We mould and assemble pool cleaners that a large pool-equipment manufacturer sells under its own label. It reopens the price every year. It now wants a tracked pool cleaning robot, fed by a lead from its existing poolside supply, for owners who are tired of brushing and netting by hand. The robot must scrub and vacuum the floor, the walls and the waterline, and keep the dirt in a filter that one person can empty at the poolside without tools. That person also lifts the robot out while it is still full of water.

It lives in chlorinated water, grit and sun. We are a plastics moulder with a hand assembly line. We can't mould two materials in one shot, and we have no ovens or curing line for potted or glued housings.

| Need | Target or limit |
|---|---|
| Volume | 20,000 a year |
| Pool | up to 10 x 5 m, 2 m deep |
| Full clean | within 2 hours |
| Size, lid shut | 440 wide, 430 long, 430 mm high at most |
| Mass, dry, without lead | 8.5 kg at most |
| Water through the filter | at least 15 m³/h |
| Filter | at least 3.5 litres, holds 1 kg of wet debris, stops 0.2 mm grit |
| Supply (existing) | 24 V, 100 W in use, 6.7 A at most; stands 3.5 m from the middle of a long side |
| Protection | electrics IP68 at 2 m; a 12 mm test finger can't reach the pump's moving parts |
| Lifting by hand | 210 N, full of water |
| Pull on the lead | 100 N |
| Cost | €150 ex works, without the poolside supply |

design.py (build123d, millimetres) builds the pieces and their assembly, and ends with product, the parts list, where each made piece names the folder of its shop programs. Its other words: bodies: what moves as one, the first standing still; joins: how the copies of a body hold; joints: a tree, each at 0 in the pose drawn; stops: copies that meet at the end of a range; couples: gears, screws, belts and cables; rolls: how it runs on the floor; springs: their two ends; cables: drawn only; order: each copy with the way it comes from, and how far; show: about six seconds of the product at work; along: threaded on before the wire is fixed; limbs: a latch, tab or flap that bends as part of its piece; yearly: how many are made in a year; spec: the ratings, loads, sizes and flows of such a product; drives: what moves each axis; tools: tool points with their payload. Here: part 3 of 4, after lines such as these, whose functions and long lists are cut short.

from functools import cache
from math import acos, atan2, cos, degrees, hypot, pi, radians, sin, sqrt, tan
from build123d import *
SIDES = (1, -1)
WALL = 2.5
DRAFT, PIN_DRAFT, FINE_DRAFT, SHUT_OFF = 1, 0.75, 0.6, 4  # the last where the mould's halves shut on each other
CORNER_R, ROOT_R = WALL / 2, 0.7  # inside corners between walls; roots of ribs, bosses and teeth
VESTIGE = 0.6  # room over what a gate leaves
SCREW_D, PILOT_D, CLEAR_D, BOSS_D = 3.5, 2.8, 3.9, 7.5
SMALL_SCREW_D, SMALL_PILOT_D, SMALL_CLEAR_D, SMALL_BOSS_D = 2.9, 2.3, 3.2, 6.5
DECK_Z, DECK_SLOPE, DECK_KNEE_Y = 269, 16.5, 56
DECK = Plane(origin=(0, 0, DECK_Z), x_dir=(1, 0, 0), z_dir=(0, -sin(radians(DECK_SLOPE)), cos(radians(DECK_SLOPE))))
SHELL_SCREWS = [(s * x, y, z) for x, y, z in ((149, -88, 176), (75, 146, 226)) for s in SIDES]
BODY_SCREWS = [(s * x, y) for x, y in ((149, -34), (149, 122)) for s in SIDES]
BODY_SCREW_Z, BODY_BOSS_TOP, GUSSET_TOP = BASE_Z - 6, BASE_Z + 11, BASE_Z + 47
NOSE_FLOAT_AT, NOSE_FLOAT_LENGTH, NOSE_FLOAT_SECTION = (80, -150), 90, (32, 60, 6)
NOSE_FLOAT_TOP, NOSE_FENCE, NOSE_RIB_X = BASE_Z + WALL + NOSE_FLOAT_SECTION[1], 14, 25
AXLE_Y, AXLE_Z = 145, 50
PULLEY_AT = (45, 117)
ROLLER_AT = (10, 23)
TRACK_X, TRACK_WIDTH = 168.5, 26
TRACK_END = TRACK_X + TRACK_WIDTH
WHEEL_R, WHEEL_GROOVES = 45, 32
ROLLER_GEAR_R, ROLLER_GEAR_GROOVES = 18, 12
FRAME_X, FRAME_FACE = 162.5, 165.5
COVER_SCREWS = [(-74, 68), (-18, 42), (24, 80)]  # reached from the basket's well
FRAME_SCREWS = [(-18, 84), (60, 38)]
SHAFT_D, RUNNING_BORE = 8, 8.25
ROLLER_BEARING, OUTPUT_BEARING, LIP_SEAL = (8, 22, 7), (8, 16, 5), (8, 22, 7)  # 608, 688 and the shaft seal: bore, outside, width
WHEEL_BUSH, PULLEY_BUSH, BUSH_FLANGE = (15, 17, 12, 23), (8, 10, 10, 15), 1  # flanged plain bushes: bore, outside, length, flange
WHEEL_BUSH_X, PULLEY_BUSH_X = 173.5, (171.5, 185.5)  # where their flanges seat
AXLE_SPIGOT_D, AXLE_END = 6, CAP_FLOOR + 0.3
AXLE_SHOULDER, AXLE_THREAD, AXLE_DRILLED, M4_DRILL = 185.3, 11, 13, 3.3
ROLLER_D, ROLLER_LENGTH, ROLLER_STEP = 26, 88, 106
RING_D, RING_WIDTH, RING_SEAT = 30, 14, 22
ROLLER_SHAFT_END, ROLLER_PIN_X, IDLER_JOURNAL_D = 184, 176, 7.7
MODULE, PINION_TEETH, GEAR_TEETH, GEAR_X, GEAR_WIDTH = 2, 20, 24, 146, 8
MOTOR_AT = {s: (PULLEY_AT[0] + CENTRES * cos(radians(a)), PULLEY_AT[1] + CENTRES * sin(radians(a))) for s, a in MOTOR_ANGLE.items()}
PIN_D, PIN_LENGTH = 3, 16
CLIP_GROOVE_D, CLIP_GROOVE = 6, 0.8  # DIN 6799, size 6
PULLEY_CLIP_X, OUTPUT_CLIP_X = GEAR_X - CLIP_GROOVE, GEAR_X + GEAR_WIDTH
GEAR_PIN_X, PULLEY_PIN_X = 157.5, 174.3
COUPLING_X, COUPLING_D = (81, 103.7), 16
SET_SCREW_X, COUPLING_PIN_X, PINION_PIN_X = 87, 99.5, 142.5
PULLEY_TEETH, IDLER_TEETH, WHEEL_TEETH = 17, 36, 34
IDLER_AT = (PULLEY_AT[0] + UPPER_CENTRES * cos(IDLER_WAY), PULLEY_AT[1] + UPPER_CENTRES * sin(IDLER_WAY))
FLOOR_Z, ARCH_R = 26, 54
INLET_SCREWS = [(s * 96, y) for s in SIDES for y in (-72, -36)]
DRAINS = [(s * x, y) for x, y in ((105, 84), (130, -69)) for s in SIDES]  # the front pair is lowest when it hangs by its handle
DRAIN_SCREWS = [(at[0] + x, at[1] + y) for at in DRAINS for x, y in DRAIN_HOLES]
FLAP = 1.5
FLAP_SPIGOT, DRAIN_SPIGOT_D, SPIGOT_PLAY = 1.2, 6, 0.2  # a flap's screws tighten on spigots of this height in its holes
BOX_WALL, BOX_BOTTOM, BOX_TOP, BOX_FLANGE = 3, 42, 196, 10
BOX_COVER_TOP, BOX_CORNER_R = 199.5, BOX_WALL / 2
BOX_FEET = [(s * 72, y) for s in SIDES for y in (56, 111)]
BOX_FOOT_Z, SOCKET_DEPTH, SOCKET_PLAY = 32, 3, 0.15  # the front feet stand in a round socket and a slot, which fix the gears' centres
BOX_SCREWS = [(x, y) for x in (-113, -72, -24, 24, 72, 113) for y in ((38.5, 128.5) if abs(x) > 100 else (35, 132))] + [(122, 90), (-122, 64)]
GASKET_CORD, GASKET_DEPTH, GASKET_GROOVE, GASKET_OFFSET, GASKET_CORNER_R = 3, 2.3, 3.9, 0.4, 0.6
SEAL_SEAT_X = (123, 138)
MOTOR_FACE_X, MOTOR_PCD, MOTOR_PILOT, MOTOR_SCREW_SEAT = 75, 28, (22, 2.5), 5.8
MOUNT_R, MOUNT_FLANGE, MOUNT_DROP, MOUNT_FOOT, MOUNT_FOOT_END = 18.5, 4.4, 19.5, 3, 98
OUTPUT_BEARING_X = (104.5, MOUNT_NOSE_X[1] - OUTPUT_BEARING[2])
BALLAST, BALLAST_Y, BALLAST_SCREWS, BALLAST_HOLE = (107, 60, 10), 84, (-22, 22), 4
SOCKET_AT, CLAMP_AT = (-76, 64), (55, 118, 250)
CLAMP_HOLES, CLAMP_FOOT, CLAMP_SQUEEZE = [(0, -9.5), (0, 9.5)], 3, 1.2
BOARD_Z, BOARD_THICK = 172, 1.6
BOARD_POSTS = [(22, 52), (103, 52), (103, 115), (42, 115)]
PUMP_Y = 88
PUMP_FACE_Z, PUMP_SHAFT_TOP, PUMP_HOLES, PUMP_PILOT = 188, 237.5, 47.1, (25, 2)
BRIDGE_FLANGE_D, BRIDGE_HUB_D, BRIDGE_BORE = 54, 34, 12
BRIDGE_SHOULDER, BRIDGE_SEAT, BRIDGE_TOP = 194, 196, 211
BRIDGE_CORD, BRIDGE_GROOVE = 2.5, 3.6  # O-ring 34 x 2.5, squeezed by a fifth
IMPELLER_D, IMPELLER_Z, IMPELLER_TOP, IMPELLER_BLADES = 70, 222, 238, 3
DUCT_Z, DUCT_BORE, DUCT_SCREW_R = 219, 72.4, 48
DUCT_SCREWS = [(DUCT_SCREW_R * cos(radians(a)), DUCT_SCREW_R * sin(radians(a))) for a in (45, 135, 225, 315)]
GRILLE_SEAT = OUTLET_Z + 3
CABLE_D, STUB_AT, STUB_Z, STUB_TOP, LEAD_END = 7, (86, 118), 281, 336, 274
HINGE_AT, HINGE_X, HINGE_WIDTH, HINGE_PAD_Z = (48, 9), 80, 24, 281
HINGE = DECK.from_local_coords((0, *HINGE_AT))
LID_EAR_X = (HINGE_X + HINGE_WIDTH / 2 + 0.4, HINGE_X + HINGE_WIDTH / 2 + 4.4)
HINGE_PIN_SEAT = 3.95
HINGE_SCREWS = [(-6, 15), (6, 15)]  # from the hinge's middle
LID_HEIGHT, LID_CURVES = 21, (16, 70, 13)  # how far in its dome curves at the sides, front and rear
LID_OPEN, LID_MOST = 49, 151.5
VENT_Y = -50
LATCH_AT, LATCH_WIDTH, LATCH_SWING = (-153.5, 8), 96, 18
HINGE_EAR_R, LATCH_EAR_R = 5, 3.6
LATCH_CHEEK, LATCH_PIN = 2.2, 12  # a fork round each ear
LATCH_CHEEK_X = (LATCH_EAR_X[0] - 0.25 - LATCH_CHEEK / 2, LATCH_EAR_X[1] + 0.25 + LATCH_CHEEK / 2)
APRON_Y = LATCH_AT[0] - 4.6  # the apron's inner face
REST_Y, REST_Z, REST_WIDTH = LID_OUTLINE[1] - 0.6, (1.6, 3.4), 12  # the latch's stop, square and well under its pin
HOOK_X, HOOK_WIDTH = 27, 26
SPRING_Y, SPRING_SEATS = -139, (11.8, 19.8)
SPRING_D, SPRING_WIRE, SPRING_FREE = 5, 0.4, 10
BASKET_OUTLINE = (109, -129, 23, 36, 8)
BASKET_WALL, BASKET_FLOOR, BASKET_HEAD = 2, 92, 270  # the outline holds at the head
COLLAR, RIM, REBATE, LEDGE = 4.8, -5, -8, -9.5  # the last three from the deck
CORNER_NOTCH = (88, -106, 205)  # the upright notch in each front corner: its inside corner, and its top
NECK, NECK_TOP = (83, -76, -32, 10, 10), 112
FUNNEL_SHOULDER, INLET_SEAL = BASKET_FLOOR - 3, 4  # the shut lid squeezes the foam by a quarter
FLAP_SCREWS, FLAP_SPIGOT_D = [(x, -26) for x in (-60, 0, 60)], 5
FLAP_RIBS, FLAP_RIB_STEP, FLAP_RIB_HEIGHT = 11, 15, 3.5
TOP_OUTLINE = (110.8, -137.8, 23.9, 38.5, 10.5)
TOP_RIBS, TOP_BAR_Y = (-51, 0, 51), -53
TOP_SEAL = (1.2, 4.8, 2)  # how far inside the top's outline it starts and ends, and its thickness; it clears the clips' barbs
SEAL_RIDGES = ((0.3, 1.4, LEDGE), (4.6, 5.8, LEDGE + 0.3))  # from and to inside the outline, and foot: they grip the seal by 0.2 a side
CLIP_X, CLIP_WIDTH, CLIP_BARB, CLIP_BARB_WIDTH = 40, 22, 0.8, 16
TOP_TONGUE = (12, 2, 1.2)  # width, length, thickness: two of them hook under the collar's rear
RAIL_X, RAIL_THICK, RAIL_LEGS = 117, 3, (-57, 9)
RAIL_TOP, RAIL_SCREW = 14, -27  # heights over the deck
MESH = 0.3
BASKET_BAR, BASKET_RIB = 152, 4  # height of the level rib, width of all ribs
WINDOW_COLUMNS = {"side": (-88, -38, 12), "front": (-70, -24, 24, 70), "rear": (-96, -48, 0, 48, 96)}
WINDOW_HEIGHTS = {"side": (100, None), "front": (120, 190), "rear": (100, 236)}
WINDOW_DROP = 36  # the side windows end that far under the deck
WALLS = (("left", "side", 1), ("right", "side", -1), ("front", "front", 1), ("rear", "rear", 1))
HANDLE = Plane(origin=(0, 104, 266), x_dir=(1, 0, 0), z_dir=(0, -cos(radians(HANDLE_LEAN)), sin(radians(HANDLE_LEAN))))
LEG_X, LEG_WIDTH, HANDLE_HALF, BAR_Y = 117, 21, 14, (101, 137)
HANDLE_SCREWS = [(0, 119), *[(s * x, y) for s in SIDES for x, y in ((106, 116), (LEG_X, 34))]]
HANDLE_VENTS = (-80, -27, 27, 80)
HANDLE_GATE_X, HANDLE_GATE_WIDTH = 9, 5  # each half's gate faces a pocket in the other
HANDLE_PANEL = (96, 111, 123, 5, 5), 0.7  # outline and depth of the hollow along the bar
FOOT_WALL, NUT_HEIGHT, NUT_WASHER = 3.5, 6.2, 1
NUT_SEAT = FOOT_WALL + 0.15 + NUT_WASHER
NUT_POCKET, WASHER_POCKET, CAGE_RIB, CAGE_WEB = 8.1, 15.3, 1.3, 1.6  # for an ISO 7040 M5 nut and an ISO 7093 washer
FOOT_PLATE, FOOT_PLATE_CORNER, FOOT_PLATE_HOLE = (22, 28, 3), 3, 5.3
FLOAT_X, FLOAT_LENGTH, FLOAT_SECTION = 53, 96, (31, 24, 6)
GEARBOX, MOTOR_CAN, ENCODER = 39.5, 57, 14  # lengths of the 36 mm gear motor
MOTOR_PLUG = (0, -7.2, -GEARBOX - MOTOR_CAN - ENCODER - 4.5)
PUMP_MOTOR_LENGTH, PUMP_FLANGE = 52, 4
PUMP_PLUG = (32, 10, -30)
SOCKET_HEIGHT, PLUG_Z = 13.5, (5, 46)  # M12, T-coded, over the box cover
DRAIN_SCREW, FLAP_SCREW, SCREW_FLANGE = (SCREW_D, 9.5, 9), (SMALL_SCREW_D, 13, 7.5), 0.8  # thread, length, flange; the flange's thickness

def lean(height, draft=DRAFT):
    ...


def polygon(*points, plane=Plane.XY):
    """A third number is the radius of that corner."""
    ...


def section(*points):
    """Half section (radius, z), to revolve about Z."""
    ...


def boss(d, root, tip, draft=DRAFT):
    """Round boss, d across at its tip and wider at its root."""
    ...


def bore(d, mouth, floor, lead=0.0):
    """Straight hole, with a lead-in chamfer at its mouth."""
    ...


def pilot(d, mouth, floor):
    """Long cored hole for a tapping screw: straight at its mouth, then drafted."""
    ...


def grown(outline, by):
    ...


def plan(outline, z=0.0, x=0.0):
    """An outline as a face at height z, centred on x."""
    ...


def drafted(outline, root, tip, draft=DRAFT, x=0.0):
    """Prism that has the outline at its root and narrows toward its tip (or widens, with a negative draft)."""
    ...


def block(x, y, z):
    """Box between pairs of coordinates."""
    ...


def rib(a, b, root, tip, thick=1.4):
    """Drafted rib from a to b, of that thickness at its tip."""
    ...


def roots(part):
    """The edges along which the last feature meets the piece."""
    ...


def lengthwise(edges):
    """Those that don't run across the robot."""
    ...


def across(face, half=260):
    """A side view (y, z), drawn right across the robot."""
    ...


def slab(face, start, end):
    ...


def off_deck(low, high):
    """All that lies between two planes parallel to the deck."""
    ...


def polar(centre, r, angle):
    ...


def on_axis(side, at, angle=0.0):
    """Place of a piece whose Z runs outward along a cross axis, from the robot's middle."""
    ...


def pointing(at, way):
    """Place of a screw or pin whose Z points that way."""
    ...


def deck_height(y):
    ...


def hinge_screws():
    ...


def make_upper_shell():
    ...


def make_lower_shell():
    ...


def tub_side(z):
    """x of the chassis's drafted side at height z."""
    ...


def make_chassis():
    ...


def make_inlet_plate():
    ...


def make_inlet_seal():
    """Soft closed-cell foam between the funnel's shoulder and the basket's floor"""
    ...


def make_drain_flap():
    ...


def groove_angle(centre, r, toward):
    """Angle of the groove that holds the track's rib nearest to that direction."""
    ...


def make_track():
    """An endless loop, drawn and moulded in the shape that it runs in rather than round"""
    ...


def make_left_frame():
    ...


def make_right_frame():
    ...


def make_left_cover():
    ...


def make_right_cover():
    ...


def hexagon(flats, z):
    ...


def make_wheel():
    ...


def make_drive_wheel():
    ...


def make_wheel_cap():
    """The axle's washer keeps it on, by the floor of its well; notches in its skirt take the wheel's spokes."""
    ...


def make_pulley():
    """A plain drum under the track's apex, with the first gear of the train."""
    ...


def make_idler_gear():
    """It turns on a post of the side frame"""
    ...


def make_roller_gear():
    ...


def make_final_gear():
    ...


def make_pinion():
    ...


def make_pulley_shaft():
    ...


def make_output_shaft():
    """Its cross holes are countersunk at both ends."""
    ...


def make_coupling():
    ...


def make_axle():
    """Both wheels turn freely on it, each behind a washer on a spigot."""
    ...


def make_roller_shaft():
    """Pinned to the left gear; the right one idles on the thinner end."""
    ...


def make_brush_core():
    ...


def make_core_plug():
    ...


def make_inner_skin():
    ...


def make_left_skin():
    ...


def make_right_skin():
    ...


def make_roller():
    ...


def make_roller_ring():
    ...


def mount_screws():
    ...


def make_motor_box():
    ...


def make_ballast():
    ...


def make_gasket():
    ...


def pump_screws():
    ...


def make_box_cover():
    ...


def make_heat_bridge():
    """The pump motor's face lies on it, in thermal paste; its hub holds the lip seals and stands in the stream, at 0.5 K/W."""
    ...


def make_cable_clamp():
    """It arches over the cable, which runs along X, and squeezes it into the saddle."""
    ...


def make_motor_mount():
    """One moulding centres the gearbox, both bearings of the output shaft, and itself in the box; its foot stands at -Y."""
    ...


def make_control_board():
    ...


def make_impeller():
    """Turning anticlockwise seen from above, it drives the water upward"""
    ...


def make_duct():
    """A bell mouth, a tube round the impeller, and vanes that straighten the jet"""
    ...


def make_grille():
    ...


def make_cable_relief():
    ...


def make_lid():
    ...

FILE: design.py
def make_vent_valve():
    """An umbrella that lets the air out as the robot sinks; z = 0 is the lid's top."""
    with BuildPart() as valve:
        revolve(section((0, 2), (4.5, 1.8), (8, 0.7), (8, 0), (3.95, 0), (3.95, -WALL), (4.7, -WALL), (4.7, -WALL - 0.6), (3.4, -WALL - 2.5),
                        (2, -WALL - 2.5), (2, 0), (0, 0)), Axis.Z)
    return valve.part


def latch_pin_holes():
    return [on_axis(s, LATCH_AT) * bore(2.95, LATCH_WIDTH / 2 + 1, LATCH_WIDTH / 2 - LATCH_PIN) for s in SIDES]


def latch_back():
    """Side view of the latch's inner face, from the barb up to the tail over the spring."""
    y, seat, slope = LATCH_AT[0], SPRING_SEATS[1], tan(radians(FINE_DRAFT))
    return [(APRON_Y, 2), (APRON_Y, 13), (y - 1.5, 15.8), (SPRING_Y - 4, seat - 4 * slope), (SPRING_Y + 4, seat + 4 * slope)]


def along_y(half, front, rear, x=0.0):
    """A drafted slice across the latch, widest at its front."""
    return Rot(-90, 0, 0) * drafted((half, -40, 40, 0, 0), front, rear, FINE_DRAFT, x)


def make_latch():
    (y, z), half, seat = LATCH_AT, LATCH_WIDTH / 2, SPRING_SEATS[1]
    face, barb = APRON_Y - WALL, -WALL - 0.4
    with BuildPart() as latch:
        # apron, roof and the lip that the fingers lift
        add(across(polygon(*latch_back(), (SPRING_Y + 4, seat + 2.4), (SPRING_Y - 5, seat + 2), (face - 5, 15.6), (face - 5, 14),
                           (face, 11.5, ROOT_R), (face, 2))))
        add(along_y(half, face, SPRING_Y + 5) + along_y(half, face, face - 6), mode=Mode.INTERSECT)
        for side in SIDES:
            cheek = polygon((face + 1, 2.3), (y + LATCH_EAR_R, z - LATCH_EAR_R), (y + LATCH_EAR_R, 18.5), (face + 1, 15))
            add([across(cheek) & along_y(LATCH_CHEEK / 2, face + 1, y + LATCH_EAR_R, side * x) for x in LATCH_CHEEK_X])
            fillet(lengthwise(roots(latch)), ROOT_R)
            # the barb ends right under the pivot, so that a pull on the lid can't turn it out
            hook = polygon((face + 0.3, 3), (APRON_Y, 3), (APRON_Y + 0.4, barb + 0.05, ROOT_R), (y, barb), (y, barb - 1), (APRON_Y + 0.6, barb - 4.6),
                           (face + 0.3, barb - 4.6))
            add(across(hook) & along_y(HOOK_WIDTH / 2, face, y + 1, side * HOOK_X))
        add(Rot(-90, 0, 0) * drafted((REST_WIDTH / 2, -REST_Z[1], -REST_Z[0], 0, 0), face + 0.3, REST_Y, FINE_DRAFT))  # rests on the lid's pad
        add(Rot(-90, 0, 0) * drafted((2, -14, -7, 1, 1), face + 0.5, face - 2.5, 6))  # nib under the middle of the lip
        add(latch_pin_holes(), mode=Mode.SUBTRACT)
    return latch.part


def hinge_hood(inset):
    """Knuckle of a hinge block, hollow from below; the pin lies on the X axis."""
    foot, r = HINGE_PAD_Z - HINGE.Z, 5.5 - inset
    with BuildSketch() as view:
        Polygon((-r - 0.3, foot - inset), (r + 0.3, foot - inset), (r, r), (-r, r), align=None)
        fillet(view.vertices().group_by(Axis.Y)[-1], r - 0.3)
    return across(view.face()) & drafted((HINGE_WIDTH / 2 - inset * 1.6, -20, 20, 0, 0), foot - inset, 10)


def make_hinge_block():
    foot = HINGE_PAD_Z - HINGE.Z
    with BuildPart() as hinge:
        add(hinge_hood(0))
        extrude(plan((HINGE_WIDTH / 2 - 0.3, 3, 21, 0, 4), foot), 3, dir=(0, 0, 1))
        add(hinge_hood(2.4), mode=Mode.SUBTRACT)
        with Locations(*HINGE_SCREWS):
            add(bore(SMALL_CLEAR_D, foot, foot + 4), mode=Mode.SUBTRACT)
        add(on_axis(1, (0, 0)) * bore(HINGE_PIN_SEAT, -20, 20), mode=Mode.SUBTRACT)
    return hinge.part


# ---------------------------------------------------------------- filter basket

@cache
def basket_body(inset):
    """Its floor climbs in front, over the brush."""
    front, floor = BASKET_OUTLINE[1], BASKET_FLOOR + inset
    view = polygon((front - 6, floor + 26 + inset * 0.3), (front + 26 + inset * 0.37, floor), (60, floor), (60, 300), (front - 6, 300))
    x, y, top = CORNER_NOTCH
    notches = [drafted(grown((20, y - 40, y, 4, 4), inset), 80, top + inset, DRAFT, s * (x + 20)) for s in SIDES]
    return (drafted(grown(BASKET_OUTLINE, lean(290 - BASKET_HEAD) - inset), 290, 80) & across(view)) - notches


def basket_collar(inset):
    return drafted(grown(BASKET_OUTLINE, COLLAR - inset), 290, 190, FINE_DRAFT) & off_deck(LEDGE - BASKET_WALL + inset, RIM + inset)


def basket_wall(name, inset=0.0):
    """A plane on the outside of a wall: X runs along it, Y is the height over the floor of the pool."""
    half, front, rear = BASKET_OUTLINE[:3]
    (x, y), far = {"left": ((1, 0), half), "right": ((-1, 0), half), "front": ((0, -1), -front), "rear": ((0, 1), rear)}[name]
    far -= lean(BASKET_HEAD) + inset
    return Plane(origin=(x * far, y * far, 0), x_dir=(-y, x, 0), z_dir=(x * cos(radians(DRAFT)), y * cos(radians(DRAFT)), -sin(radians(DRAFT))))


def window_outline(kind, way=1, margin=0.0):
    """The field of a wall's windows, in the wall's plane."""
    columns, (low, high) = WINDOW_COLUMNS[kind], WINDOW_HEIGHTS[kind]
    top = lambda x: high or deck_height(x) - WINDOW_DROP
    a, b = columns[0] - margin, columns[-1] + margin
    return polygon(*[(way * x, z) for x, z in ((a, low - margin), (b, low - margin), (b, top(b) + margin), (a, top(a) + margin))][::way])


def rail_screws():
    return [(y, deck_height(y) + RAIL_SCREW) for y in RAIL_LEGS]


def neck(inset):
    return drafted(grown(NECK, -inset), BASKET_FLOOR + 1 - inset, NECK_TOP + inset)


def collar_y(end, z):
    """y of the collar's outside at height z, in front (end -1) or at the rear (1)."""
    return BASKET_OUTLINE[1 if end < 0 else 2] + end * (COLLAR - lean(290 - z, FINE_DRAFT))


def barb_tip():
    """Where a clip's barb ends, just over the basket's top."""
    return DECK.from_local_coords((0, TOP_OUTLINE[1] + CLIP_BARB, RIM + 0.1))


def collar_windows(end):
    """Windows through the collar: in front under the clips' barbs, at the rear for the top's tongues."""
    if end < 0:
        half, y, z = CLIP_BARB_WIDTH / 2, barb_tip().Y + 0.1, (barb_tip().Z - 2.3, barb_tip().Z)
    else:
        ledge = DECK.from_local_coords((0, TOP_OUTLINE[2], REBATE))
        half, y, z = TOP_TONGUE[0] / 2 + 0.8, ledge.Y, (ledge.Z, ledge.Z + TOP_TONGUE[2] + 0.7)
    return [block((s * CLIP_X - half, s * CLIP_X + half), (y, y + end * 14), z) for s in SIDES]


def thumb_notch():
    """The top is lifted here"""
    return drafted((10, -140, TOP_OUTLINE[1] + 8, 0, 0), 230, barb_tip().Z - 3, 10)


def make_basket():
    with BuildPart() as basket:
        add([basket_body(0) & off_deck(-300, LEDGE - 1), basket_collar(0)])
        for side in SIDES:
            add([on_axis(side, at) * boss(SMALL_BOSS_D, BASKET_OUTLINE[0] - 1.8, RAIL_X) for at in rail_screws()])
        add([basket_body(BASKET_WALL), basket_collar(BASKET_WALL), thumb_notch()], mode=Mode.SUBTRACT)
        # two clips on the front rim, with a lead-in of 35 degrees; the wall springs out to let the top by
        _, tip, z = barb_tip()
        back = collar_y(-1, z) + 0.02
        for side in SIDES:
            post = polygon((back, z - 1.6), (back + BASKET_WALL - 0.04, z - 1.6), (back + BASKET_WALL - 0.3, z + 2.8), (back + 0.2, z + 2.8))
            barb = polygon((back + 1, z), (tip, z), (tip, z + 0.6), (tip - 1.5, z + 2.8), (back + 1, z + 2.8))
            add([across(view) & drafted((width / 2, -140, -120, 0, 0), z - 2, z + 3, 2, side * CLIP_X)
                 for view, width in ((post, CLIP_WIDTH), (barb, CLIP_BARB_WIDTH))])
        add([*collar_windows(-1), *collar_windows(1)], mode=Mode.SUBTRACT)
        for name, kind, way in WALLS:
            with BuildSketch(basket_wall(name).offset(0.5)) as windows:
                add(window_outline(kind, way))
                with Locations((0, BASKET_BAR)):
                    Rectangle(300, BASKET_RIB, mode=Mode.SUBTRACT)
                with Locations(*[(way * x, BASKET_BAR) for x in WINDOW_COLUMNS[kind][1:-1]]):
                    Rectangle(BASKET_RIB, 300, mode=Mode.SUBTRACT)
                fillet(windows.vertices(), 3)
            extrude(amount=-BASKET_WALL - 1, mode=Mode.SUBTRACT)
        # the inlet's neck, and posts for its flap
        add(neck(0))
        add(neck(BASKET_WALL), mode=Mode.SUBTRACT)
        with Locations(*FLAP_SCREWS):
            add(boss(SMALL_BOSS_D, BASKET_FLOOR + 1, NECK_TOP, FINE_DRAFT))
            add(boss(FLAP_SPIGOT_D, NECK_TOP, NECK_TOP + FLAP_SPIGOT))
            add(pilot(SMALL_PILOT_D, NECK_TOP + FLAP_SPIGOT, BASKET_FLOOR + 2 * BASKET_WALL), mode=Mode.SUBTRACT)
        for side in SIDES:
            add([on_axis(side, at) * bore(SMALL_PILOT_D, RAIL_X, BASKET_OUTLINE[0] - 4, 0.3) for at in rail_screws()], mode=Mode.SUBTRACT)
    return basket.part


def make_mesh(face):
    with BuildPart() as mesh:
        with BuildSketch() as outline:
            add(face)
            fillet(outline.vertices(), 3)
        extrude(amount=MESH, dir=(0, 0, 1))
    return mesh.part


def make_side_mesh():
    return make_mesh(window_outline("side", 1, 3))


def make_front_mesh():
    return make_mesh(window_outline("front", 1, 2.5))

def make_rear_mesh():
    return make_mesh(window_outline("rear", 1, 3))


def make_top_mesh():
    with BuildPart() as mesh:
        extrude(plan(grown(TOP_OUTLINE, -6)), MESH, dir=(0, 0, 1))
    return mesh.part


def make_basket_top():
    """X and Y lie on the deck."""
    half, front, rear = TOP_OUTLINE[:3]
    with BuildPart() as top:
        with BuildSketch(Plane.XY.offset(REBATE)):
            add(plan(TOP_OUTLINE))
            add(plan(grown(TOP_OUTLINE, -9)), mode=Mode.SUBTRACT)
            with Locations(*[(x, (front + rear) / 2) for x in TOP_RIBS]):
                Rectangle(3.5, rear - front - 8)
            with Locations((0, TOP_BAR_Y)):
                Rectangle(2 * half - 8, 5)
        extrude(amount=RIM - REBATE)
        chamfer(top.faces().sort_by(Axis.Z)[-1].edges(), 0.8)
        width, length, thick = TOP_TONGUE
        for x in (-CLIP_X, CLIP_X):  # a square edge under each clip, and the tongues at the rear
            add(block((x - CLIP_BARB_WIDTH / 2, x + CLIP_BARB_WIDTH / 2), (front, front + 2), (REBATE, RIM)))
            add(block((x - width / 2, x + width / 2), (rear - 1, rear + length), (REBATE, REBATE + thick)))
        for start, end, foot in SEAL_RIDGES:  # the outer one stops on the ledge, and leaves the seal squeezed by a quarter
            with BuildSketch(Plane.XY.offset(foot)):
                add(plan(grown(TOP_OUTLINE, -start)))
                add(plan(grown(TOP_OUTLINE, -end)), mode=Mode.SUBTRACT)
            extrude(amount=REBATE + 1 - foot)
    return top.part


def make_top_seal():
    """Soft closed-cell foam between the basket's top and its ledge"""
    outer, inner, thick = TOP_SEAL
    with BuildPart() as seal:
        with BuildSketch():
            add(plan(grown(TOP_OUTLINE, -outer)))
            add(plan(grown(TOP_OUTLINE, -inner)), mode=Mode.SUBTRACT)
        extrude(amount=thick)
    return seal.part


def make_basket_rail():
    """X and Y are the side view."""
    (front, _), (rear, _) = rail_screws()
    at = lambda y, off: (y, DECK_Z + y * tan(radians(DECK_SLOPE)) + off)
    with BuildPart() as rail:
        with BuildSketch() as frame:
            Polygon(at(front - 5, RAIL_SCREW - 6), at(rear + 5, RAIL_SCREW - 6), at(rear + 5, RAIL_TOP), at(front - 5, RAIL_TOP), align=None)
            for low, high in ((RAIL_SCREW - 7, -7), (-1.5, RAIL_TOP - 5.5)):
                Polygon(at(front + 4, low), at(rear - 4, low), at(rear - 4, high), at(front + 4, high), align=None, mode=Mode.SUBTRACT)
            fillet(frame.vertices(), 2.5)
            with Locations(*rail_screws()):
                Circle(SMALL_CLEAR_D / 2, mode=Mode.SUBTRACT)
        extrude(amount=RAIL_THICK)
    return rail.part


def make_inlet_flap():
    """It bends between its screws and its ribs, which span the neck under the water of a lifted robot"""
    half, front, rear = NECK[:3]
    with BuildPart() as flap:
        with BuildSketch():
            add(plan((half + 1, front - 1, FLAP_SCREWS[0][1] + 5.5, 8, 4)))
            with Locations(*FLAP_SCREWS):
                Circle((FLAP_SPIGOT_D + SPIGOT_PLAY) / 2, mode=Mode.SUBTRACT)
        extrude(amount=FLAP)
        with GridLocations(FLAP_RIB_STEP, 0, FLAP_RIBS, 1):
            add(rib((0, front), (0, rear - 0.3), FLAP / 2, FLAP + FLAP_RIB_HEIGHT, 2.4))
    return flap.part


# ---------------------------------------------------------------- handle

@cache
def handle_body(inset):
    """Half of the handle as a solid, on its parting plane."""
    inner, outer, (low, high) = LEG_X - LEG_WIDTH / 2, LEG_X + LEG_WIDTH / 2, BAR_Y
    left = [(inner, low), (inner, -20), (outer, -20), (outer, 94), (outer - 18, high)]
    with BuildPart() as body:
        with BuildSketch() as outline:
            Polygon(*left, *[(-x, y) for x, y in left[::-1]], align=None)
            for y, r in ((low, 13), (94, 70), (high, 17)):
                fillet([v for v in outline.vertices() if abs(v.Y - y) < 0.01], r)
            if inset:
                offset(amount=-inset)
        extrude(amount=HANDLE_HALF - inset, taper=6)
        fillet([e for e in body.faces().sort_by(Axis.Z)[-1].edges() if e.center().Y > -10], 7.5 - inset)
        foot = FOOT_WALL * inset / WALL
        add(across(polygon((-30, -1), (foot - lean(1), -1), (foot + lean(20), 20), (-30, 20))), mode=Mode.SUBTRACT)
    return body.part


def handle_wells():
    return [Pos(*at) * (boss(6.2, HANDLE_HALF + 1, WALL) + bore(SMALL_CLEAR_D, -1, WALL + 1)) for at in HANDLE_SCREWS]


def bolt_notches():
    return [Pos(s * LEG_X, 0) * Rot(-90, 0, 0) * bore(5.4, -1, NUT_SEAT + NUT_HEIGHT + 4.5) for s in SIDES]


def gate_pocket():
    top = BAR_Y[1]
    return drafted((HANDLE_GATE_WIDTH / 2 + 1, top - WALL - 1, top + 0.5, 0, 0), 0, VESTIGE, 30, -HANDLE_GATE_X)


def nut_cage():
    """Half of a hexagon that keeps the nut from turning, behind a cradle that centres its washer on the bolt"""
    x, front, web, back = (NUT_POCKET + CAGE_RIB) / 2, NUT_SEAT + 0.3, NUT_SEAT + 2.4, NUT_SEAT + NUT_HEIGHT + 0.4 + CAGE_WEB / 2
    up_the_leg = Rot(-90, 0, 0)
    with BuildPart() as cage:
        add(rib((-9, web), (9, web), HANDLE_HALF, 0, CAGE_WEB))
        add(up_the_leg * Rot(0, 0, 90) * slab(hexagon(NUT_POCKET, 0), NUT_SEAT, back), mode=Mode.SUBTRACT)
        add(rib((-9, back), (9, back), HANDLE_HALF, 0, CAGE_WEB))
        add([rib((s * x, FOOT_WALL - 1), (s * x, back), HANDLE_HALF, 0, CAGE_RIB) for s in SIDES])
        slit = drafted((9, 0, front, 0, 0), 0, HANDLE_HALF, FINE_DRAFT)
        add(up_the_leg * bore(WASHER_POCKET, 0, back) & slit, mode=Mode.SUBTRACT)
    return cage.part


def make_handle_half(front):
    with BuildPart() as half:
        add(handle_body(0))
        add(handle_body(WALL), mode=Mode.SUBTRACT)
        with BuildPart(mode=Mode.PRIVATE) as inside:  # screw bosses, and a cage for the M5 nut and its washer in each foot
            with Locations(*HANDLE_SCREWS):
                add(boss(SMALL_BOSS_D if front else 10, HANDLE_HALF, 0))
            add([Pos(s * LEG_X, 0) * nut_cage() for s in SIDES])
        add([each & handle_body(WALL / 2) for each in inside.solids()])
        if front:
            with Locations(*HANDLE_SCREWS):
                add(bore(SMALL_PILOT_D, 0, HANDLE_HALF - 2.2, 0.3), mode=Mode.SUBTRACT)
            with Locations(*[(x, BAR_Y[1] - 7) for x in HANDLE_VENTS]):  # let the air out
                add(bore(3.5, 0, HANDLE_HALF + 1), mode=Mode.SUBTRACT)
            outline, depth = HANDLE_PANEL
            add(drafted(outline, HANDLE_HALF - depth, HANDLE_HALF + 0.5, -60), mode=Mode.SUBTRACT)
        else:
            add(handle_wells(), mode=Mode.SUBTRACT)
        add([*bolt_notches(), gate_pocket()], mode=Mode.SUBTRACT)
    return half.part


def make_handle_front():
    return make_handle_half(True)


def make_handle_rear():
    return make_handle_half(False)


def make_foot_plate():
    """It backs the deck under the whole of a leg's foot"""
    with BuildPart() as plate:
        with BuildSketch():
            RectangleRounded(*FOOT_PLATE[:2], FOOT_PLATE_CORNER)
            Circle(FOOT_PLATE_HOLE / 2, mode=Mode.SUBTRACT)
        extrude(amount=FOOT_PLATE[2])
    return plate.part


def make_foam(length, outline):
    with BuildPart() as foam:
        with BuildSketch(Plane.YZ):
            RectangleRounded(*outline)
        extrude(amount=length / 2, both=True)
    return foam.part


def make_float():
    return make_foam(FLOAT_LENGTH, FLOAT_SECTION)


def make_nose_float():
    return make_foam(NOSE_FLOAT_LENGTH, NOSE_FLOAT_SECTION)


# ---------------------------------------------------------------- bought parts

def make_screw(d, length, head, height, point):
    """Pan head with a cross recess; point is the length of its tip's cone."""
    tip = d / 10 if point > 1 else d / 2 - point
    with BuildPart() as screw:
        revolve(section((0, -length), (tip, -length), (d / 2, point - length), (d / 2, 0), (head / 2, 0), (head / 2, height * 0.5),
                        (head * 0.33, height), (0, height)), Axis.Z)
        with BuildSketch(Plane.XY.offset(height)):
            Rectangle(head * 0.55, d * 0.2)
            Rectangle(d * 0.2, head * 0.55)
        extrude(amount=-height * 0.55, mode=Mode.SUBTRACT)
    return screw.part


def make_tapping_screw(d, length):
    return make_screw(d, length, round(1.89 * d, 1), round(0.83 * d, 1), 0.8 * d)


def make_flange_screw(d, length, flange):
    """A tapping screw whose head has a flange, which holds a flap down."""
    with BuildPart() as screw:
        add(make_tapping_screw(d, length))
        add(bore(flange, 0, SCREW_FLANGE))
    return screw.part


def make_ring(inside, outside, width):
    with BuildPart() as ring:
        revolve(section((inside / 2, 0), (outside / 2, 0), (outside / 2, width), (inside / 2, width)), Axis.Z)
    return ring.part


def make_bearing_ring(bearing, outer):
    inside, outside, width = bearing
    race = inside + 0.32 * (outside - inside)
    return make_ring(race + 0.5, outside, width) if outer else make_ring(inside, race, width)


def make_bush(bush):
    """Its flange seats on z = 0."""
    inside, outside, flange, end = bush[0] / 2, bush[1] / 2, bush[3] / 2, BUSH_FLANGE - bush[2]
    with BuildPart() as plain:
        revolve(section((inside, end), (outside - 0.45, end), (outside, end + 0.8), (outside, 0), (flange, 0), (flange, BUSH_FLANGE),
                        (inside + 0.3, BUSH_FLANGE), (inside, BUSH_FLANGE - 0.3)), Axis.Z)
    return plain.part


def make_bridge_ring():
    with BuildPart() as ring:
        Torus((BRIDGE_HUB_D + BRIDGE_CORD) / 2, BRIDGE_CORD / 2)
    return ring.part


def make_pin(d, length):
    """A knurl 0.2 over its diameter bites into the plastic; it is drawn smooth"""
    with BuildPart() as pin:
        add(bore(d, 0, length))
        chamfer(pin.edges().filter_by(GeomType.CIRCLE), d / 10)
    return pin.part


def make_spring_pin():
    """ISO 8752, as driven in."""
    with BuildPart() as pin:
        add(bore(PIN_D, 0, PIN_LENGTH))
        chamfer(pin.edges().filter_by(GeomType.CIRCLE), 0.3)
        add([bore(PIN_D - 1.2, 0, PIN_LENGTH), block((-0.18, 0.18), (-PIN_D, 0), (0, PIN_LENGTH))], mode=Mode.SUBTRACT)
    return pin.part


def make_e_clip():
    with BuildPart() as clip:
        with BuildSketch():
            Circle(6)
            Circle(CLIP_GROOVE_D / 2, mode=Mode.SUBTRACT)
            with Locations((-4, 0)):
                Rectangle(8, 5.3, mode=Mode.SUBTRACT)
        extrude(amount=0.7)
    return clip.part


def make_nut():
    """M5, with a nylon insert."""
    with BuildPart() as nut:
        extrude(hexagon(8, 0), 4.7, dir=(0, 0, 1))
        revolve(section((0, 4.7), (3.75, 4.7), (3.2, NUT_HEIGHT), (0, NUT_HEIGHT)), Axis.Z)
        add(bore(5, 0, NUT_HEIGHT), mode=Mode.SUBTRACT)
    return nut.part


def make_set_screw():
    with BuildPart() as screw:
        revolve(section((0, -5), (1.5, -5), (2, -4.5), (2, 0), (0, 0)), Axis.Z)
        extrude(hexagon(2, 0), 2, dir=(0, 0, -1), mode=Mode.SUBTRACT)
    return screw.part


def make_lip_seal():
    """8 x 22 x 7; its open side, with the spring, faces the water at +Z."""
    with BuildPart() as seal:
        revolve(section((10.5, 0), (11, 0.7), (11, 6.3), (10.5, 7), (9.3, 7), (9, 6.6), (9, 2), (6.1, 2), (5.8, 3), (6.8, 4.2), (6.8, 5.2),
                        (6.1, 6.6), (5.6, 6.6), (4, 5), (5.4, 2), (5.5, 0)), Axis.Z)
    return seal.part


def make_flat_shaft(start, end, flat):
    with BuildPart() as shaft:
        add(bore(SHAFT_D, start, end))
        chamfer(shaft.edges().group_by(Axis.Z)[-1], 0.4)
        add(block((3, 5), (-5, 5), (flat, end)), mode=Mode.SUBTRACT)
    return shaft.part


GEARBOX_HOLES = [polar((0, 0), MOTOR_PCD / 2, a) for a in (45, 135, 225, 315)]


def make_gearbox():
    with BuildPart() as gearbox:
        add(bore(36, 0, -GEARBOX))
        chamfer(gearbox.edges().filter_by(GeomType.CIRCLE), 0.4)
        add(bore(MOTOR_PILOT[0], 0, MOTOR_PILOT[1]))
        with Locations(*GEARBOX_HOLES):
            add(bore(3, 0, -7), mode=Mode.SUBTRACT)
        add(bore(SHAFT_D + 0.2, 3, -7), mode=Mode.SUBTRACT)
    return gearbox.part


def make_drive_motor():
    end = -GEARBOX - MOTOR_CAN
    with BuildPart() as motor:
        add(bore(35.8, -GEARBOX, end))
        fillet(motor.edges().group_by(Axis.Z)[0], 1)
        add(bore(32.4, end, end - ENCODER))  # Hall encoder under its cap
        with Locations(MOTOR_PLUG):
            Box(15, 5, 5, align=(Align.CENTER, Align.CENTER, Align.MIN))  # six-way socket
            Box(13, 3.6, 7, mode=Mode.SUBTRACT)
    return motor.part


def make_pump_motor():
    with BuildPart() as motor:
        extrude(plan((28.5, -28.5, 28.5, 4, 4)), PUMP_FLANGE, dir=(0, 0, -1))
        add(bore(57, 0, -PUMP_MOTOR_LENGTH))
        fillet(motor.edges().group_by(Axis.Z)[0], 2)
        add(bore(PUMP_PILOT[0], 0, PUMP_PILOT[1]))
        add(block((15, PUMP_PLUG[0]), (PUMP_PLUG[1] - 6, PUMP_PLUG[1] + 6), (PUMP_PLUG[2] - 5, PUMP_PLUG[2] + 5)))  # outlet of its leads
        with GridLocations(PUMP_HOLES, PUMP_HOLES, 2, 2):
            add(bore(4.2, 0, -PUMP_FLANGE), mode=Mode.SUBTRACT)
        add(bore(SHAFT_D + 0.2, 3, -40), mode=Mode.SUBTRACT)
    return motor.part


def make_pump_shaft():
    top = PUMP_SHAFT_TOP - PUMP_FACE_Z
    with BuildPart() as shaft:
        add(make_flat_shaft(-40, top, IMPELLER_Z - PUMP_FACE_Z))
        add(bore(4, top, top - 12), mode=Mode.SUBTRACT)
    return shaft.part


def make_supply_socket():
    """M12, T-coded, with pins; M16 x 1.5 through the cover, on its own sealing ring. The pins are left out"""
    with BuildPart() as socket:
        revolve(section((0, -9), (7.3, -9), (8, -8.3), (8, 0), (6, 0), (6, SOCKET_HEIGHT - 0.5), (5.5, SOCKET_HEIGHT), (0, SOCKET_HEIGHT)), Axis.Z)
        extrude(hexagon(19, 0), 4, dir=(0, 0, 1))
        add(bore(8.4, SOCKET_HEIGHT, PLUG_Z[0], 0.3) - block((-0.7, 0.7), (3.2, 5), (0, SOCKET_HEIGHT)), mode=Mode.SUBTRACT)  # with its key
    return socket.part


def make_supply_plug():
    """Moulded onto the lead, with a knurled M12 x 1 collar; it stands as screwed home."""
    low, high = PLUG_Z
    with BuildPart() as straight:
        revolve(section((6, low), (7.5, low), (8, low + 0.5), (8, low + 12), (7, low + 12), (7, high - 10), (4.5, high), (0, high), (0, low + 1),
                        (4.1, low + 1), (4.1, SOCKET_HEIGHT), (6, SOCKET_HEIGHT)), Axis.Z)
        add(block((-0.8, 0.8), (3.1, 4.2), (low, SOCKET_HEIGHT)), mode=Mode.SUBTRACT)
    return straight.part


def make_supply_lead():
    """The 16 m lead to the poolside supply is drawn only where its relief grips it"""
    with BuildPart() as lead:
        add(bore(CABLE_D + 0.05, LEAD_END, STUB_TOP))
    return lead.part


def make_socket_nut():
    with BuildPart() as nut:
        extrude(hexagon(22, 0), 5, dir=(0, 0, 1))
        add(bore(16, 0, 5), mode=Mode.SUBTRACT)
    return nut.part


def make_latch_spring():
    return make_ring(SPRING_D - 2 * SPRING_WIRE, SPRING_D, SPRING_SEATS[1] - SPRING_SEATS[0])


# ---------------------------------------------------------------- where things stand

def meshed(at, teeth, mate_at, mate_teeth, mate_angle, near):
    """Turn of a gear that meshes with its mate, as near to that angle as may be."""
    line, step = degrees(atan2(at[1] - mate_at[1], at[0] - mate_at[0])), 360 / teeth
    angle = line + 180 + ((line - mate_angle) * mate_teeth + 180) / teeth
    return near + (angle - near + step / 2) % step - step / 2


FRONT_ANGLE, REAR_ANGLE = (groove_angle((y, AXLE_Z), WHEEL_R, toward) for y, toward in ((-AXLE_Y, 180), (AXLE_Y, 0)))
IDLER_ANGLE = meshed(IDLER_AT, IDLER_TEETH, (AXLE_Y, AXLE_Z), WHEEL_TEETH, REAR_ANGLE, 0)
PULLEY_ANGLE = meshed(PULLEY_AT, PULLEY_TEETH, IDLER_AT, IDLER_TEETH, IDLER_ANGLE, 75)
ROLLER_ANGLE = groove_angle(ROLLER_AT, ROLLER_GEAR_R, -90) + 180
# front left, front right, rear left, rear right
WHEEL_PLACES = [on_axis(s, (y, AXLE_Z), angle) for y, angle in ((-AXLE_Y, FRONT_ANGLE), (AXLE_Y, REAR_ANGLE)) for s in SIDES]
IDLER_PLACES = [on_axis(s, IDLER_AT, IDLER_ANGLE) for s in SIDES]
PULLEY_PLACES = [on_axis(s, PULLEY_AT, PULLEY_ANGLE) for s in SIDES]
ROLLER_PLACES = [on_axis(s, ROLLER_AT, ROLLER_ANGLE) for s in SIDES]
OUTPUT_PLACES = [on_axis(s, MOTOR_AT[s], meshed(MOTOR_AT[s], PINION_TEETH, PULLEY_AT, GEAR_TEETH, PULLEY_ANGLE, -90)) for s in SIDES]
MOUNT_PLACES = [on_axis(s, MOTOR_AT[s], 90 - 90 * s) for s in SIDES]
MOTOR_PLACES = [place * Pos(0, 0, MOTOR_FACE_X) for place in MOUNT_PLACES]
SIDE_VIEW = Location(Plane.YZ)
LID = Location(DECK) * Pos(0, *HINGE_AT) * Rot(-LID_OPEN, 0, 0) * Pos(0, -HINGE_AT[0], -HINGE_AT[1])
PUMP = Pos(0, PUMP_Y, 0)
UP, DOWN = (0, 0, 1), (0, 0, -1)
HALF_TURN = Rot(0, 180, 0)


def out(z):
    return Pos(0, 0, z)


def through(x):
    """A cross pin's place in a shaft."""
    return Pos(-PIN_LENGTH / 2, 0, x) * Rot(0, 90, 0)


def spot(place, point=(0, 0, 0)):
    return [round(v, 2) for v in (place * Pos(point)).position]


def way(place, direction=UP):
    return [round(v, 4) for v in (place * Pos(direction)).position - place.position]


def side_screws(places):
    return [pointing((s * (tub_side(z - 3.3) - WALL), y, z), (-s, 0, 0)) for s in SIDES for y, z in places]


PULLEY_BUSHES = [*(p * out(PULLEY_BUSH_X[0]) for p in PULLEY_PLACES), *(p * out(PULLEY_BUSH_X[1]) * HALF_TURN for p in PULLEY_PLACES)]
DRY_BEARINGS = [p * out(x) for x in OUTPUT_BEARING_X for p in OUTPUT_PLACES]
SEALS = [p * out(z + k * LIP_SEAL[2]) for p, z in (*((p, SEAL_SEAT_X[0]) for p in OUTPUT_PLACES), (PUMP, BRIDGE_SEAT)) for k in range(2)]
CROSS_PINS = [*(p * through(x) for x in (PULLEY_PIN_X, GEAR_PIN_X) for p in PULLEY_PLACES),
              *(p * through(x) for x in (COUPLING_PIN_X, PINION_PIN_X) for p in OUTPUT_PLACES), ROLLER_PLACES[0] * through(ROLLER_PIN_X)]
CLIPS = [*(p * out(PULLEY_CLIP_X + 0.05) for p in PULLEY_PLACES), *(p * out(OUTPUT_CLIP_X + 0.05) for p in OUTPUT_PLACES)]
AXLE_ENDS = [p * out(AXLE_END) for p in WHEEL_PLACES]
HANDLE_FEET = [Location(HANDLE) * Pos(s * LEG_X, 0) * Rot(90, 0, 0) for s in SIDES]  # Z points down the leg
CLAMP = Pos(CLAMP_AT) * HALF_TURN
SOCKET = Pos(*SOCKET_AT, BOX_COVER_TOP)

if __name__ == "__main__":
    wheel, drive_wheel, wheel_cap, track, axle = make_wheel(), make_drive_wheel(), make_wheel_cap(), make_track(), make_axle()
    brush_core, core_plug, inner_skin = make_brush_core(), make_core_plug(), make_inner_skin()
    roller, roller_ring, roller_gear = make_roller(), make_roller_ring(), make_roller_gear()
    pulley, pulley_shaft, final_gear, pinion = make_pulley(), make_pulley_shaft(), make_final_gear(), make_pinion()
    output_shaft, coupling, motor_mount, idler_gear = make_output_shaft(), make_coupling(), make_motor_mount(), make_idler_gear()
    gearbox, drive_motor, drive_shaft = make_gearbox(), make_drive_motor(), make_flat_shaft(-7, 20, 5)
    drain_flap, hinge_block, basket_rail, side_mesh, foam = make_drain_flap(), make_hinge_block(), make_basket_rail(), make_side_mesh(), make_float()
    wet_inner, wet_outer = make_bearing_ring(ROLLER_BEARING, False), make_bearing_ring(ROLLER_BEARING, True)
    dry_inner, dry_outer = make_bearing_ring(OUTPUT_BEARING, False), make_bearing_ring(OUTPUT_BEARING, True)
    wheel_bush, pulley_bush, foot_plate = make_bush(WHEEL_BUSH), make_bush(PULLEY_BUSH), make_foot_plate()
    nose_float = make_nose_float()
    lip_seal, e_clip, set_screw, nut = make_lip_seal(), make_e_clip(), make_set_screw(), make_nut()
    cross_pin, hinge_pin, latch_pin = make_spring_pin(), make_pin(4, 28), make_pin(3, LATCH_PIN)
    short_screw, screw, long_screw = (make_tapping_screw(SCREW_D, length) for length in (9.5, 13, 19))
    small_screw = make_tapping_screw(SMALL_SCREW_D, 13)
    drain_screw, flap_screw = make_flange_screw(*DRAIN_SCREW), make_flange_screw(*FLAP_SCREW)
    motor_screw, shaft_screw, handle_bolt = make_screw(3, 10, 5.6, 2.4, 0.35), make_screw(4, 10, 8, 3.1, 0.45), make_screw(5, 20, 9.5, 3.7, 0.6)
    shaft_washer, handle_washer = make_ring(4.3, 9, 0.8), make_ring(5.3, 15, NUT_WASHER)
    assembly = Compound(children=[
        Location() * make_chassis(),  # Chassis-1
        Location() * make_lower_shell(),  # Lower shell-1
        Location() * make_upper_shell(),  # Upper shell-1
        *[Pos(s * NOSE_FLOAT_AT[0], NOSE_FLOAT_AT[1], NOSE_FLOAT_TOP - NOSE_FLOAT_SECTION[1] / 2) * nose_float for s in SIDES],  # Nose float
        Location() * make_inlet_plate(),  # Inlet plate-1
        out(FUNNEL_SHOULDER) * make_inlet_seal(),  # Inlet seal-1
        *[Pos(*at, FLOOR_Z - FLAP) * drain_flap for at in DRAINS],  # Drain flap
        SIDE_VIEW * make_left_frame(),  # Left frame-1
        SIDE_VIEW * make_right_frame(),  # Right frame-1
        SIDE_VIEW * make_left_cover(),  # Left cover-1
        SIDE_VIEW * make_right_cover(),  # Right cover-1
        *[SIDE_VIEW * out(x) * track for x in (TRACK_X, -TRACK_END)],  # Track
        *[place * wheel for place in WHEEL_PLACES[:2]],  # Wheel
        *[place * drive_wheel for place in WHEEL_PLACES[2:]],  # Drive wheel
        *[place * wheel_cap for place in WHEEL_PLACES],  # Wheel cap
        *[place * axle for place in WHEEL_PLACES[::2]],  # Axle
        *[place * brush_core for place in WHEEL_PLACES[:2]],  # Brush core
        *[place * core_plug for place in WHEEL_PLACES[:2]],  # Core plug
        *[place * inner_skin for place in WHEEL_PLACES[:2]],  # Inner skin
        WHEEL_PLACES[0] * make_left_skin(),  # Left skin-1
        WHEEL_PLACES[1] * make_right_skin(),  # Right skin-1
        ROLLER_PLACES[0] * make_roller_shaft(),  # Roller shaft-1
        *[ROLLER_PLACES[0] * out(k * ROLLER_STEP) * roller for k in (0, 1, -1)],  # Roller
        *[ROLLER_PLACES[0] * out(k * ROLLER_STEP + s * (ROLLER_LENGTH - RING_WIDTH) / 2) * roller_ring for k in (0, 1, -1) for s in SIDES],  # Roller ring
        *[place * roller_gear for place in ROLLER_PLACES],  # Roller gear
        *[place * idler_gear for place in IDLER_PLACES],  # Idler gear
        *[place * pulley for place in PULLEY_PLACES],  # Pulley
        *[place * pulley_shaft for place in PULLEY_PLACES],  # Pulley shaft
        *[place * final_gear for place in PULLEY_PLACES],  # Final gear
        *[place * pinion for place in OUTPUT_PLACES],  # Pinion
        *[place * output_shaft for place in OUTPUT_PLACES],  # Output shaft
        *[place * coupling for place in OUTPUT_PLACES],  # Coupling
        *[place * motor_mount for place in MOUNT_PLACES],  # Motor mount
        *[place * gearbox for place in MOTOR_PLACES],  # Drive gearbox
        *[place * drive_motor for place in MOTOR_PLACES],  # Drive motor
        *[place * out(MOTOR_FACE_X) * drive_shaft for place in OUTPUT_PLACES],  # Drive motor shaft
        Location() * make_motor_box(),  # Motor box-1
        Pos(0, BALLAST_Y, BOX_BOTTOM + BOX_WALL + BALLAST[2] / 2) * make_ballast(),  # Ballast-1
        out(BOX_TOP - GASKET_DEPTH + GASKET_CORD / 2) * make_gasket(),  # Gasket-1
        Location() * make_box_cover(),  # Box cover-1
        PUMP * out(BOARD_Z) * Rot(180, 0, 0) * make_control_board(),  # Control board-1
        PUMP * make_heat_bridge(),  # Heat bridge-1
        PUMP * out((BRIDGE_SHOULDER + BOX_TOP) / 2) * make_bridge_ring(),  # Bridge O-ring-1
        PUMP * out(PUMP_FACE_Z) * make_pump_motor(),  # Pump motor-1
        PUMP * out(PUMP_FACE_Z) * make_pump_shaft(),  # Pump motor shaft-1
        PUMP * make_impeller(),  # Impeller-1
        PUMP * make_duct(),  # Duct-1
        PUMP * make_grille(),  # Grille-1
        SOCKET * make_supply_socket(),  # Supply socket-1
        Pos(*SOCKET_AT, BOX_TOP - 5) * make_socket_nut(),  # Socket nut-1
        SOCKET * make_supply_plug(),  # Supply plug-1
        CLAMP * make_cable_clamp(),  # Cable clamp-1
        Pos(STUB_AT) * make_cable_relief(),  # Cable relief-1
        Pos(STUB_AT) * make_supply_lead(),  # Supply lead-1
        Location(HANDLE) * make_handle_front(),  # Handle front-1
        Location(HANDLE) * HALF_TURN * make_handle_rear(),  # Handle rear-1
        *[Location(HANDLE) * Pos(s * FLOAT_X, sum(BAR_Y) / 2) * foam for s in SIDES],  # Float
        *[place * out(WALL) * foot_plate for place in HANDLE_FEET],  # Foot plate
        *[Pos(s * HINGE_X, HINGE.Y, HINGE.Z) * hinge_block for s in SIDES],  # Hinge block
        LID * make_lid(),  # Lid-1
        LID * Pos(0, VENT_Y, LID_HEIGHT) * make_vent_valve(),  # Vent valve-1
        LID * make_latch(),  # Latch-1
        LID * Pos(0, SPRING_Y, SPRING_SEATS[0]) * make_latch_spring(),  # Latch spring-1
        Location() * make_basket(),  # Basket-1
        Location(DECK) * make_basket_top(),  # Basket top-1
        Location(DECK) * out(REBATE - TOP_SEAL[2]) * make_top_seal(),  # Top seal-1
        *[SIDE_VIEW * out(x) * basket_rail for x in (RAIL_X, -RAIL_X - RAIL_THICK)],  # Basket rail
        *[place * side_mesh for place in (Location(basket_wall("left", BASKET_WALL)) * out(-MESH), Location(basket_wall("right", BASKET_WALL)) * HALF_TURN)],  # Side mesh
        Location(basket_wall("front", BASKET_WALL)) * out(-MESH) * make_front_mesh(),  # Front mesh-1
        Location(basket_wall("rear", BASKET_WALL)) * out(-MESH) * make_rear_mesh(),  # Rear mesh-1
        Location(DECK) * out(REBATE - MESH) * make_top_mesh(),  # Top mesh-1
        out(NECK_TOP) * make_inlet_flap(),  # Inlet flap-1
        *[place * out(WHEEL_BUSH_X) * wheel_bush for place in WHEEL_PLACES],  # Wheel bush
        *[place * pulley_bush for place in PULLEY_BUSHES],  # Pulley bush
        *[place * out(FRAME_FACE) * wet_inner for place in ROLLER_PLACES],  # Wet bearing inner ring
        *[place * out(FRAME_FACE) * wet_outer for place in ROLLER_PLACES],  # Wet bearing outer ring
        *[place * dry_inner for place in DRY_BEARINGS],  # Dry bearing inner ring
        *[place * dry_outer for place in DRY_BEARINGS],  # Dry bearing outer ring
        *[place * lip_seal for place in SEALS],  # Lip seal
        *[place * cross_pin for place in CROSS_PINS],  # Cross pin
        *[place * e_clip for place in CLIPS],  # Clip
        *[place * Pos(8, 0, SET_SCREW_X) * Rot(0, 90, 0) * set_screw for place in OUTPUT_PLACES],  # Set screw
        *[on_axis(s, (HINGE.Y, HINGE.Z)) * out(LID_EAR_X[1] - 28) * hinge_pin for s in SIDES],  # Hinge pin
        *[LID * on_axis(s, LATCH_AT) * out(LATCH_WIDTH / 2 - LATCH_PIN) * latch_pin for s in SIDES],  # Latch pin
        *[place * shaft_washer for place in (*AXLE_ENDS, PUMP * out(IMPELLER_TOP))],  # Shaft washer
        *[place * out(0.8) * shaft_screw for place in (*AXLE_ENDS, PUMP * out(IMPELLER_TOP))],  # Shaft screw
        *[place * Pos(*at, MOUNT_FLANGE) * motor_screw for place in MOTOR_PLACES for at in GEARBOX_HOLES],  # Motor screw
        *[place * out(-NUT_SEAT) * HALF_TURN * Rot(0, 0, 90) * nut for place in HANDLE_FEET],  # Handle nut
        *[place * out(-NUT_SEAT) * handle_washer for place in HANDLE_FEET],  # Handle washer
        *[place * out(WALL + FOOT_PLATE[2]) * handle_bolt for place in HANDLE_FEET],  # Handle bolt
        *[place * long_screw for place in side_screws(COVER_SCREWS)],  # Cover screw
        *[Pos(x, BALLAST_Y, BOX_BOTTOM + BOX_WALL + BALLAST[2]) * long_screw for x in BALLAST_SCREWS],  # Ballast screw
        *[place * screw for place in side_screws(FRAME_SCREWS)],  # Frame screw
        *[Pos(*at, BOX_COVER_TOP) * screw for at in BOX_SCREWS],  # Box screw
        *[pointing((*at, PUMP_FACE_Z - PUMP_FLANGE), DOWN) * screw for at in pump_screws()],  # Pump screw
        *[PUMP * Pos(*at, DUCT_Z + WALL) * screw for at in DUCT_SCREWS],  # Duct screw
        *[CLAMP * Pos(*at, CLAMP_FOOT) * screw for at in CLAMP_HOLES],  # Clamp screw
        PUMP * out(GRILLE_SEAT) * screw,  # Grille screw-1
        *[pointing((*at, FLOOR_Z - WALL), DOWN) * screw for at in INLET_SCREWS],  # Inlet screw
        *[pointing((*at, BODY_SCREW_Z - WALL), DOWN) * screw for at in BODY_SCREWS],  # Body screw
        *[pointing((x, y, z - WALL), DOWN) * screw for x, y, z in SHELL_SCREWS],  # Shell screw

        *[pointing((*at, BOX_FOOT_Z - WALL), DOWN) * short_screw for at in BOX_FEET],  # Foot screw
        *[pointing((*at, FLOOR_Z - FLAP_SPIGOT), DOWN) * drain_screw for at in DRAIN_SCREWS],  # Drain screw
        *[Pos(x, y, z + MOUNT_FOOT + 0.08) * screw for x, y, z in mount_screws()],  # Mount screw
        *[pointing((*at, BOARD_Z - BOARD_THICK), DOWN) * small_screw for at in BOARD_POSTS],  # Board screw
        *[Pos(*at, HINGE_PAD_Z + 3) * small_screw for at in hinge_screws()],  # Hinge screw
        *[Pos(*at, NECK_TOP + FLAP_SPIGOT) * flap_screw for at in FLAP_SCREWS],  # Flap screw
        *[Location(HANDLE) * pointing((*at, -WALL), DOWN) * small_screw for at in HANDLE_SCREWS],  # Handle screw
        *[pointing((s * (RAIL_X + RAIL_THICK), *at), (s, 0, 0)) * small_screw for s in SIDES for at in rail_screws()],  # Rail screw
    ])


# ---------------------------------------------------------------- product

def made(name, material, finish, **more):
    return {name: {"folder": name.lower().replace(" ", "_"), "material": material, "finish": finish, **more}}


def bought(what, *names, **more):
    return {name: {"bought": what, **more} for name in names}


def copies(name, *numbers):
    return [f"{name}-{k}" for k in numbers]


def every(name, count):
    return copies(name, *range(1, count + 1))


def tapped(d, pitch, start, end, male=False):
    return {"male": male, "d": d, "pitch": pitch, "from": list(start), "to": list(end)}


DARK, LIGHT, BLACK, WHITE = "#4a4a4b plastic", "#c6c6c3 plastic", "#161616 plastic", "#e4e2da plastic"
STAINLESS = {"material": "stainless steel 316", "finish": "stainless steel"}
BUSH_PLASTIC = "filled acetal with solid lubricant, for use under water"
GEAR_MOTOR = "planetary gear motor 36 mm, 24 V, 110 rpm, 1.5 N m, encoder"
PUMP_MOTOR = "brushless motor 57 mm with built-in driver, 24 V 60 W, 2800 rpm, 0.2 N m, stainless shaft"
SUPPLY_SOCKET = "sealed panel socket M12, T-coded, 4 pins, 63 V 12 A, IP68, front mount M16 x 1.5, with leads of 1.5 mm2"

PIECES = {
    **made("Chassis", "ABS", BLACK), **made("Lower shell", "ASA", LIGHT), **made("Upper shell", "ASA", DARK),
    **made("Nose float", "foam", "white foam"),
    **made("Inlet plate", "ABS", BLACK), **made("Inlet seal", "foam", "black foam"), **made("Drain flap", "silicone", "black rubber"),
    **made("Left frame", "ABS", BLACK), **made("Right frame", "ABS", BLACK), **made("Left cover", "ASA", LIGHT), **made("Right cover", "ASA", LIGHT),
    **made("Track", "TPU", "#222222 rubber"), **made("Wheel", "acetal (POM)", LIGHT), **made("Drive wheel", "acetal (POM)", LIGHT),
    **made("Wheel cap", "ASA", LIGHT), **made("Idler gear", "acetal (POM)", WHITE),
    **made("Axle", **STAINLESS, threads=[tapped(4, 0.7, (0, 0, s * AXLE_END), (0, 0, s * (AXLE_END - AXLE_THREAD))) for s in SIDES]),
    **made("Brush core", "PP", "#167a30 plastic"), **made("Core plug", "PP", "#167a30 plastic"),
    **made("Inner skin", "TPE", "#2b2b2b rubber"), **made("Left skin", "TPE", "#a9a9a4 rubber"), **made("Right skin", "TPE", "#a9a9a4 rubber"),
    **made("Roller shaft", **STAINLESS), **made("Roller", "rubber EPDM", "#2b2b2b rubber"), **made("Roller ring", "rubber EPDM", "#8c8c88 rubber"),
    **made("Roller gear", "acetal (POM)", BLACK), **made("Pulley", "acetal (POM)", WHITE), **made("Pulley shaft", **STAINLESS),
    **made("Final gear", "acetal (POM)", WHITE), **made("Pinion", "PBT-GF30", WHITE), **made("Output shaft", **STAINLESS),
    **made("Coupling", "aluminium 6061-T6", "aluminium", threads=[tapped(4, 0.7, (COUPLING_D / 2, 0, SET_SCREW_X), (SHAFT_D / 2, 0, SET_SCREW_X))]),
    **made("Motor mount", "PBT-GF30", BLACK), **made("Ballast", "mild steel S235", "zinc steel"),
    **made("Heat bridge", "aluminium 6061-T6", "dark grey aluminium"), **made("Foot plate", **STAINLESS),
    **made("Motor box", "PC-ABS", BLACK), **made("Gasket", "rubber EPDM", "black rubber"), **made("Box cover", "PC-ABS", BLACK),
    **made("Control board", "FR4", "green"), **made("Impeller", "PP-GF30", BLACK), **made("Duct", "ABS", BLACK), **made("Grille", "ASA", BLACK),
    **made("Cable relief", "TPU", "#2b2b2b rubber"), **made("Cable clamp", "acetal (POM)", BLACK),
    **made("Handle front", "ASA", LIGHT), **made("Handle rear", "ASA", LIGHT), **made("Float", "foam", "white foam"),
    **made("Hinge block", "acetal (POM)", "#2b2b2b plastic"), **made("Lid", "PC", "clear"), **made("Vent valve", "silicone", "black rubber"),
    **made("Latch", "acetal (POM)", DARK), **made("Latch spring", "stainless steel 304", "stainless steel"),
    **made("Basket", "PP", "#2b2b2b plastic"), **made("Basket top", "PP", "#6e6e6e plastic"), **made("Basket rail", "PP", "#2b2b2b plastic"),
    # The mesh is woven of PP thread, 180 micron, and drawn as a plain sheet
    **made("Side mesh", "PP", BLACK), **made("Front mesh", "PP", BLACK), **made("Rear mesh", "PP", BLACK), **made("Top mesh", "PP", BLACK),
    **made("Inlet flap", "silicone", "black rubber"), **made("Top seal", "foam", "black foam"),
    **bought(GEAR_MOTOR, "Drive gearbox", material="steel and zinc", finish="steel", grams=182,
             threads=[tapped(3, 0.5, (*at, 0), (*at, -7)) for at in GEARBOX_HOLES]),
    **bought(GEAR_MOTOR, "Drive motor", material="zinc steel", finish="grey zinc steel", grams=227),
    **bought(GEAR_MOTOR, "Drive motor shaft", material="steel C45", finish="steel", grams=11),
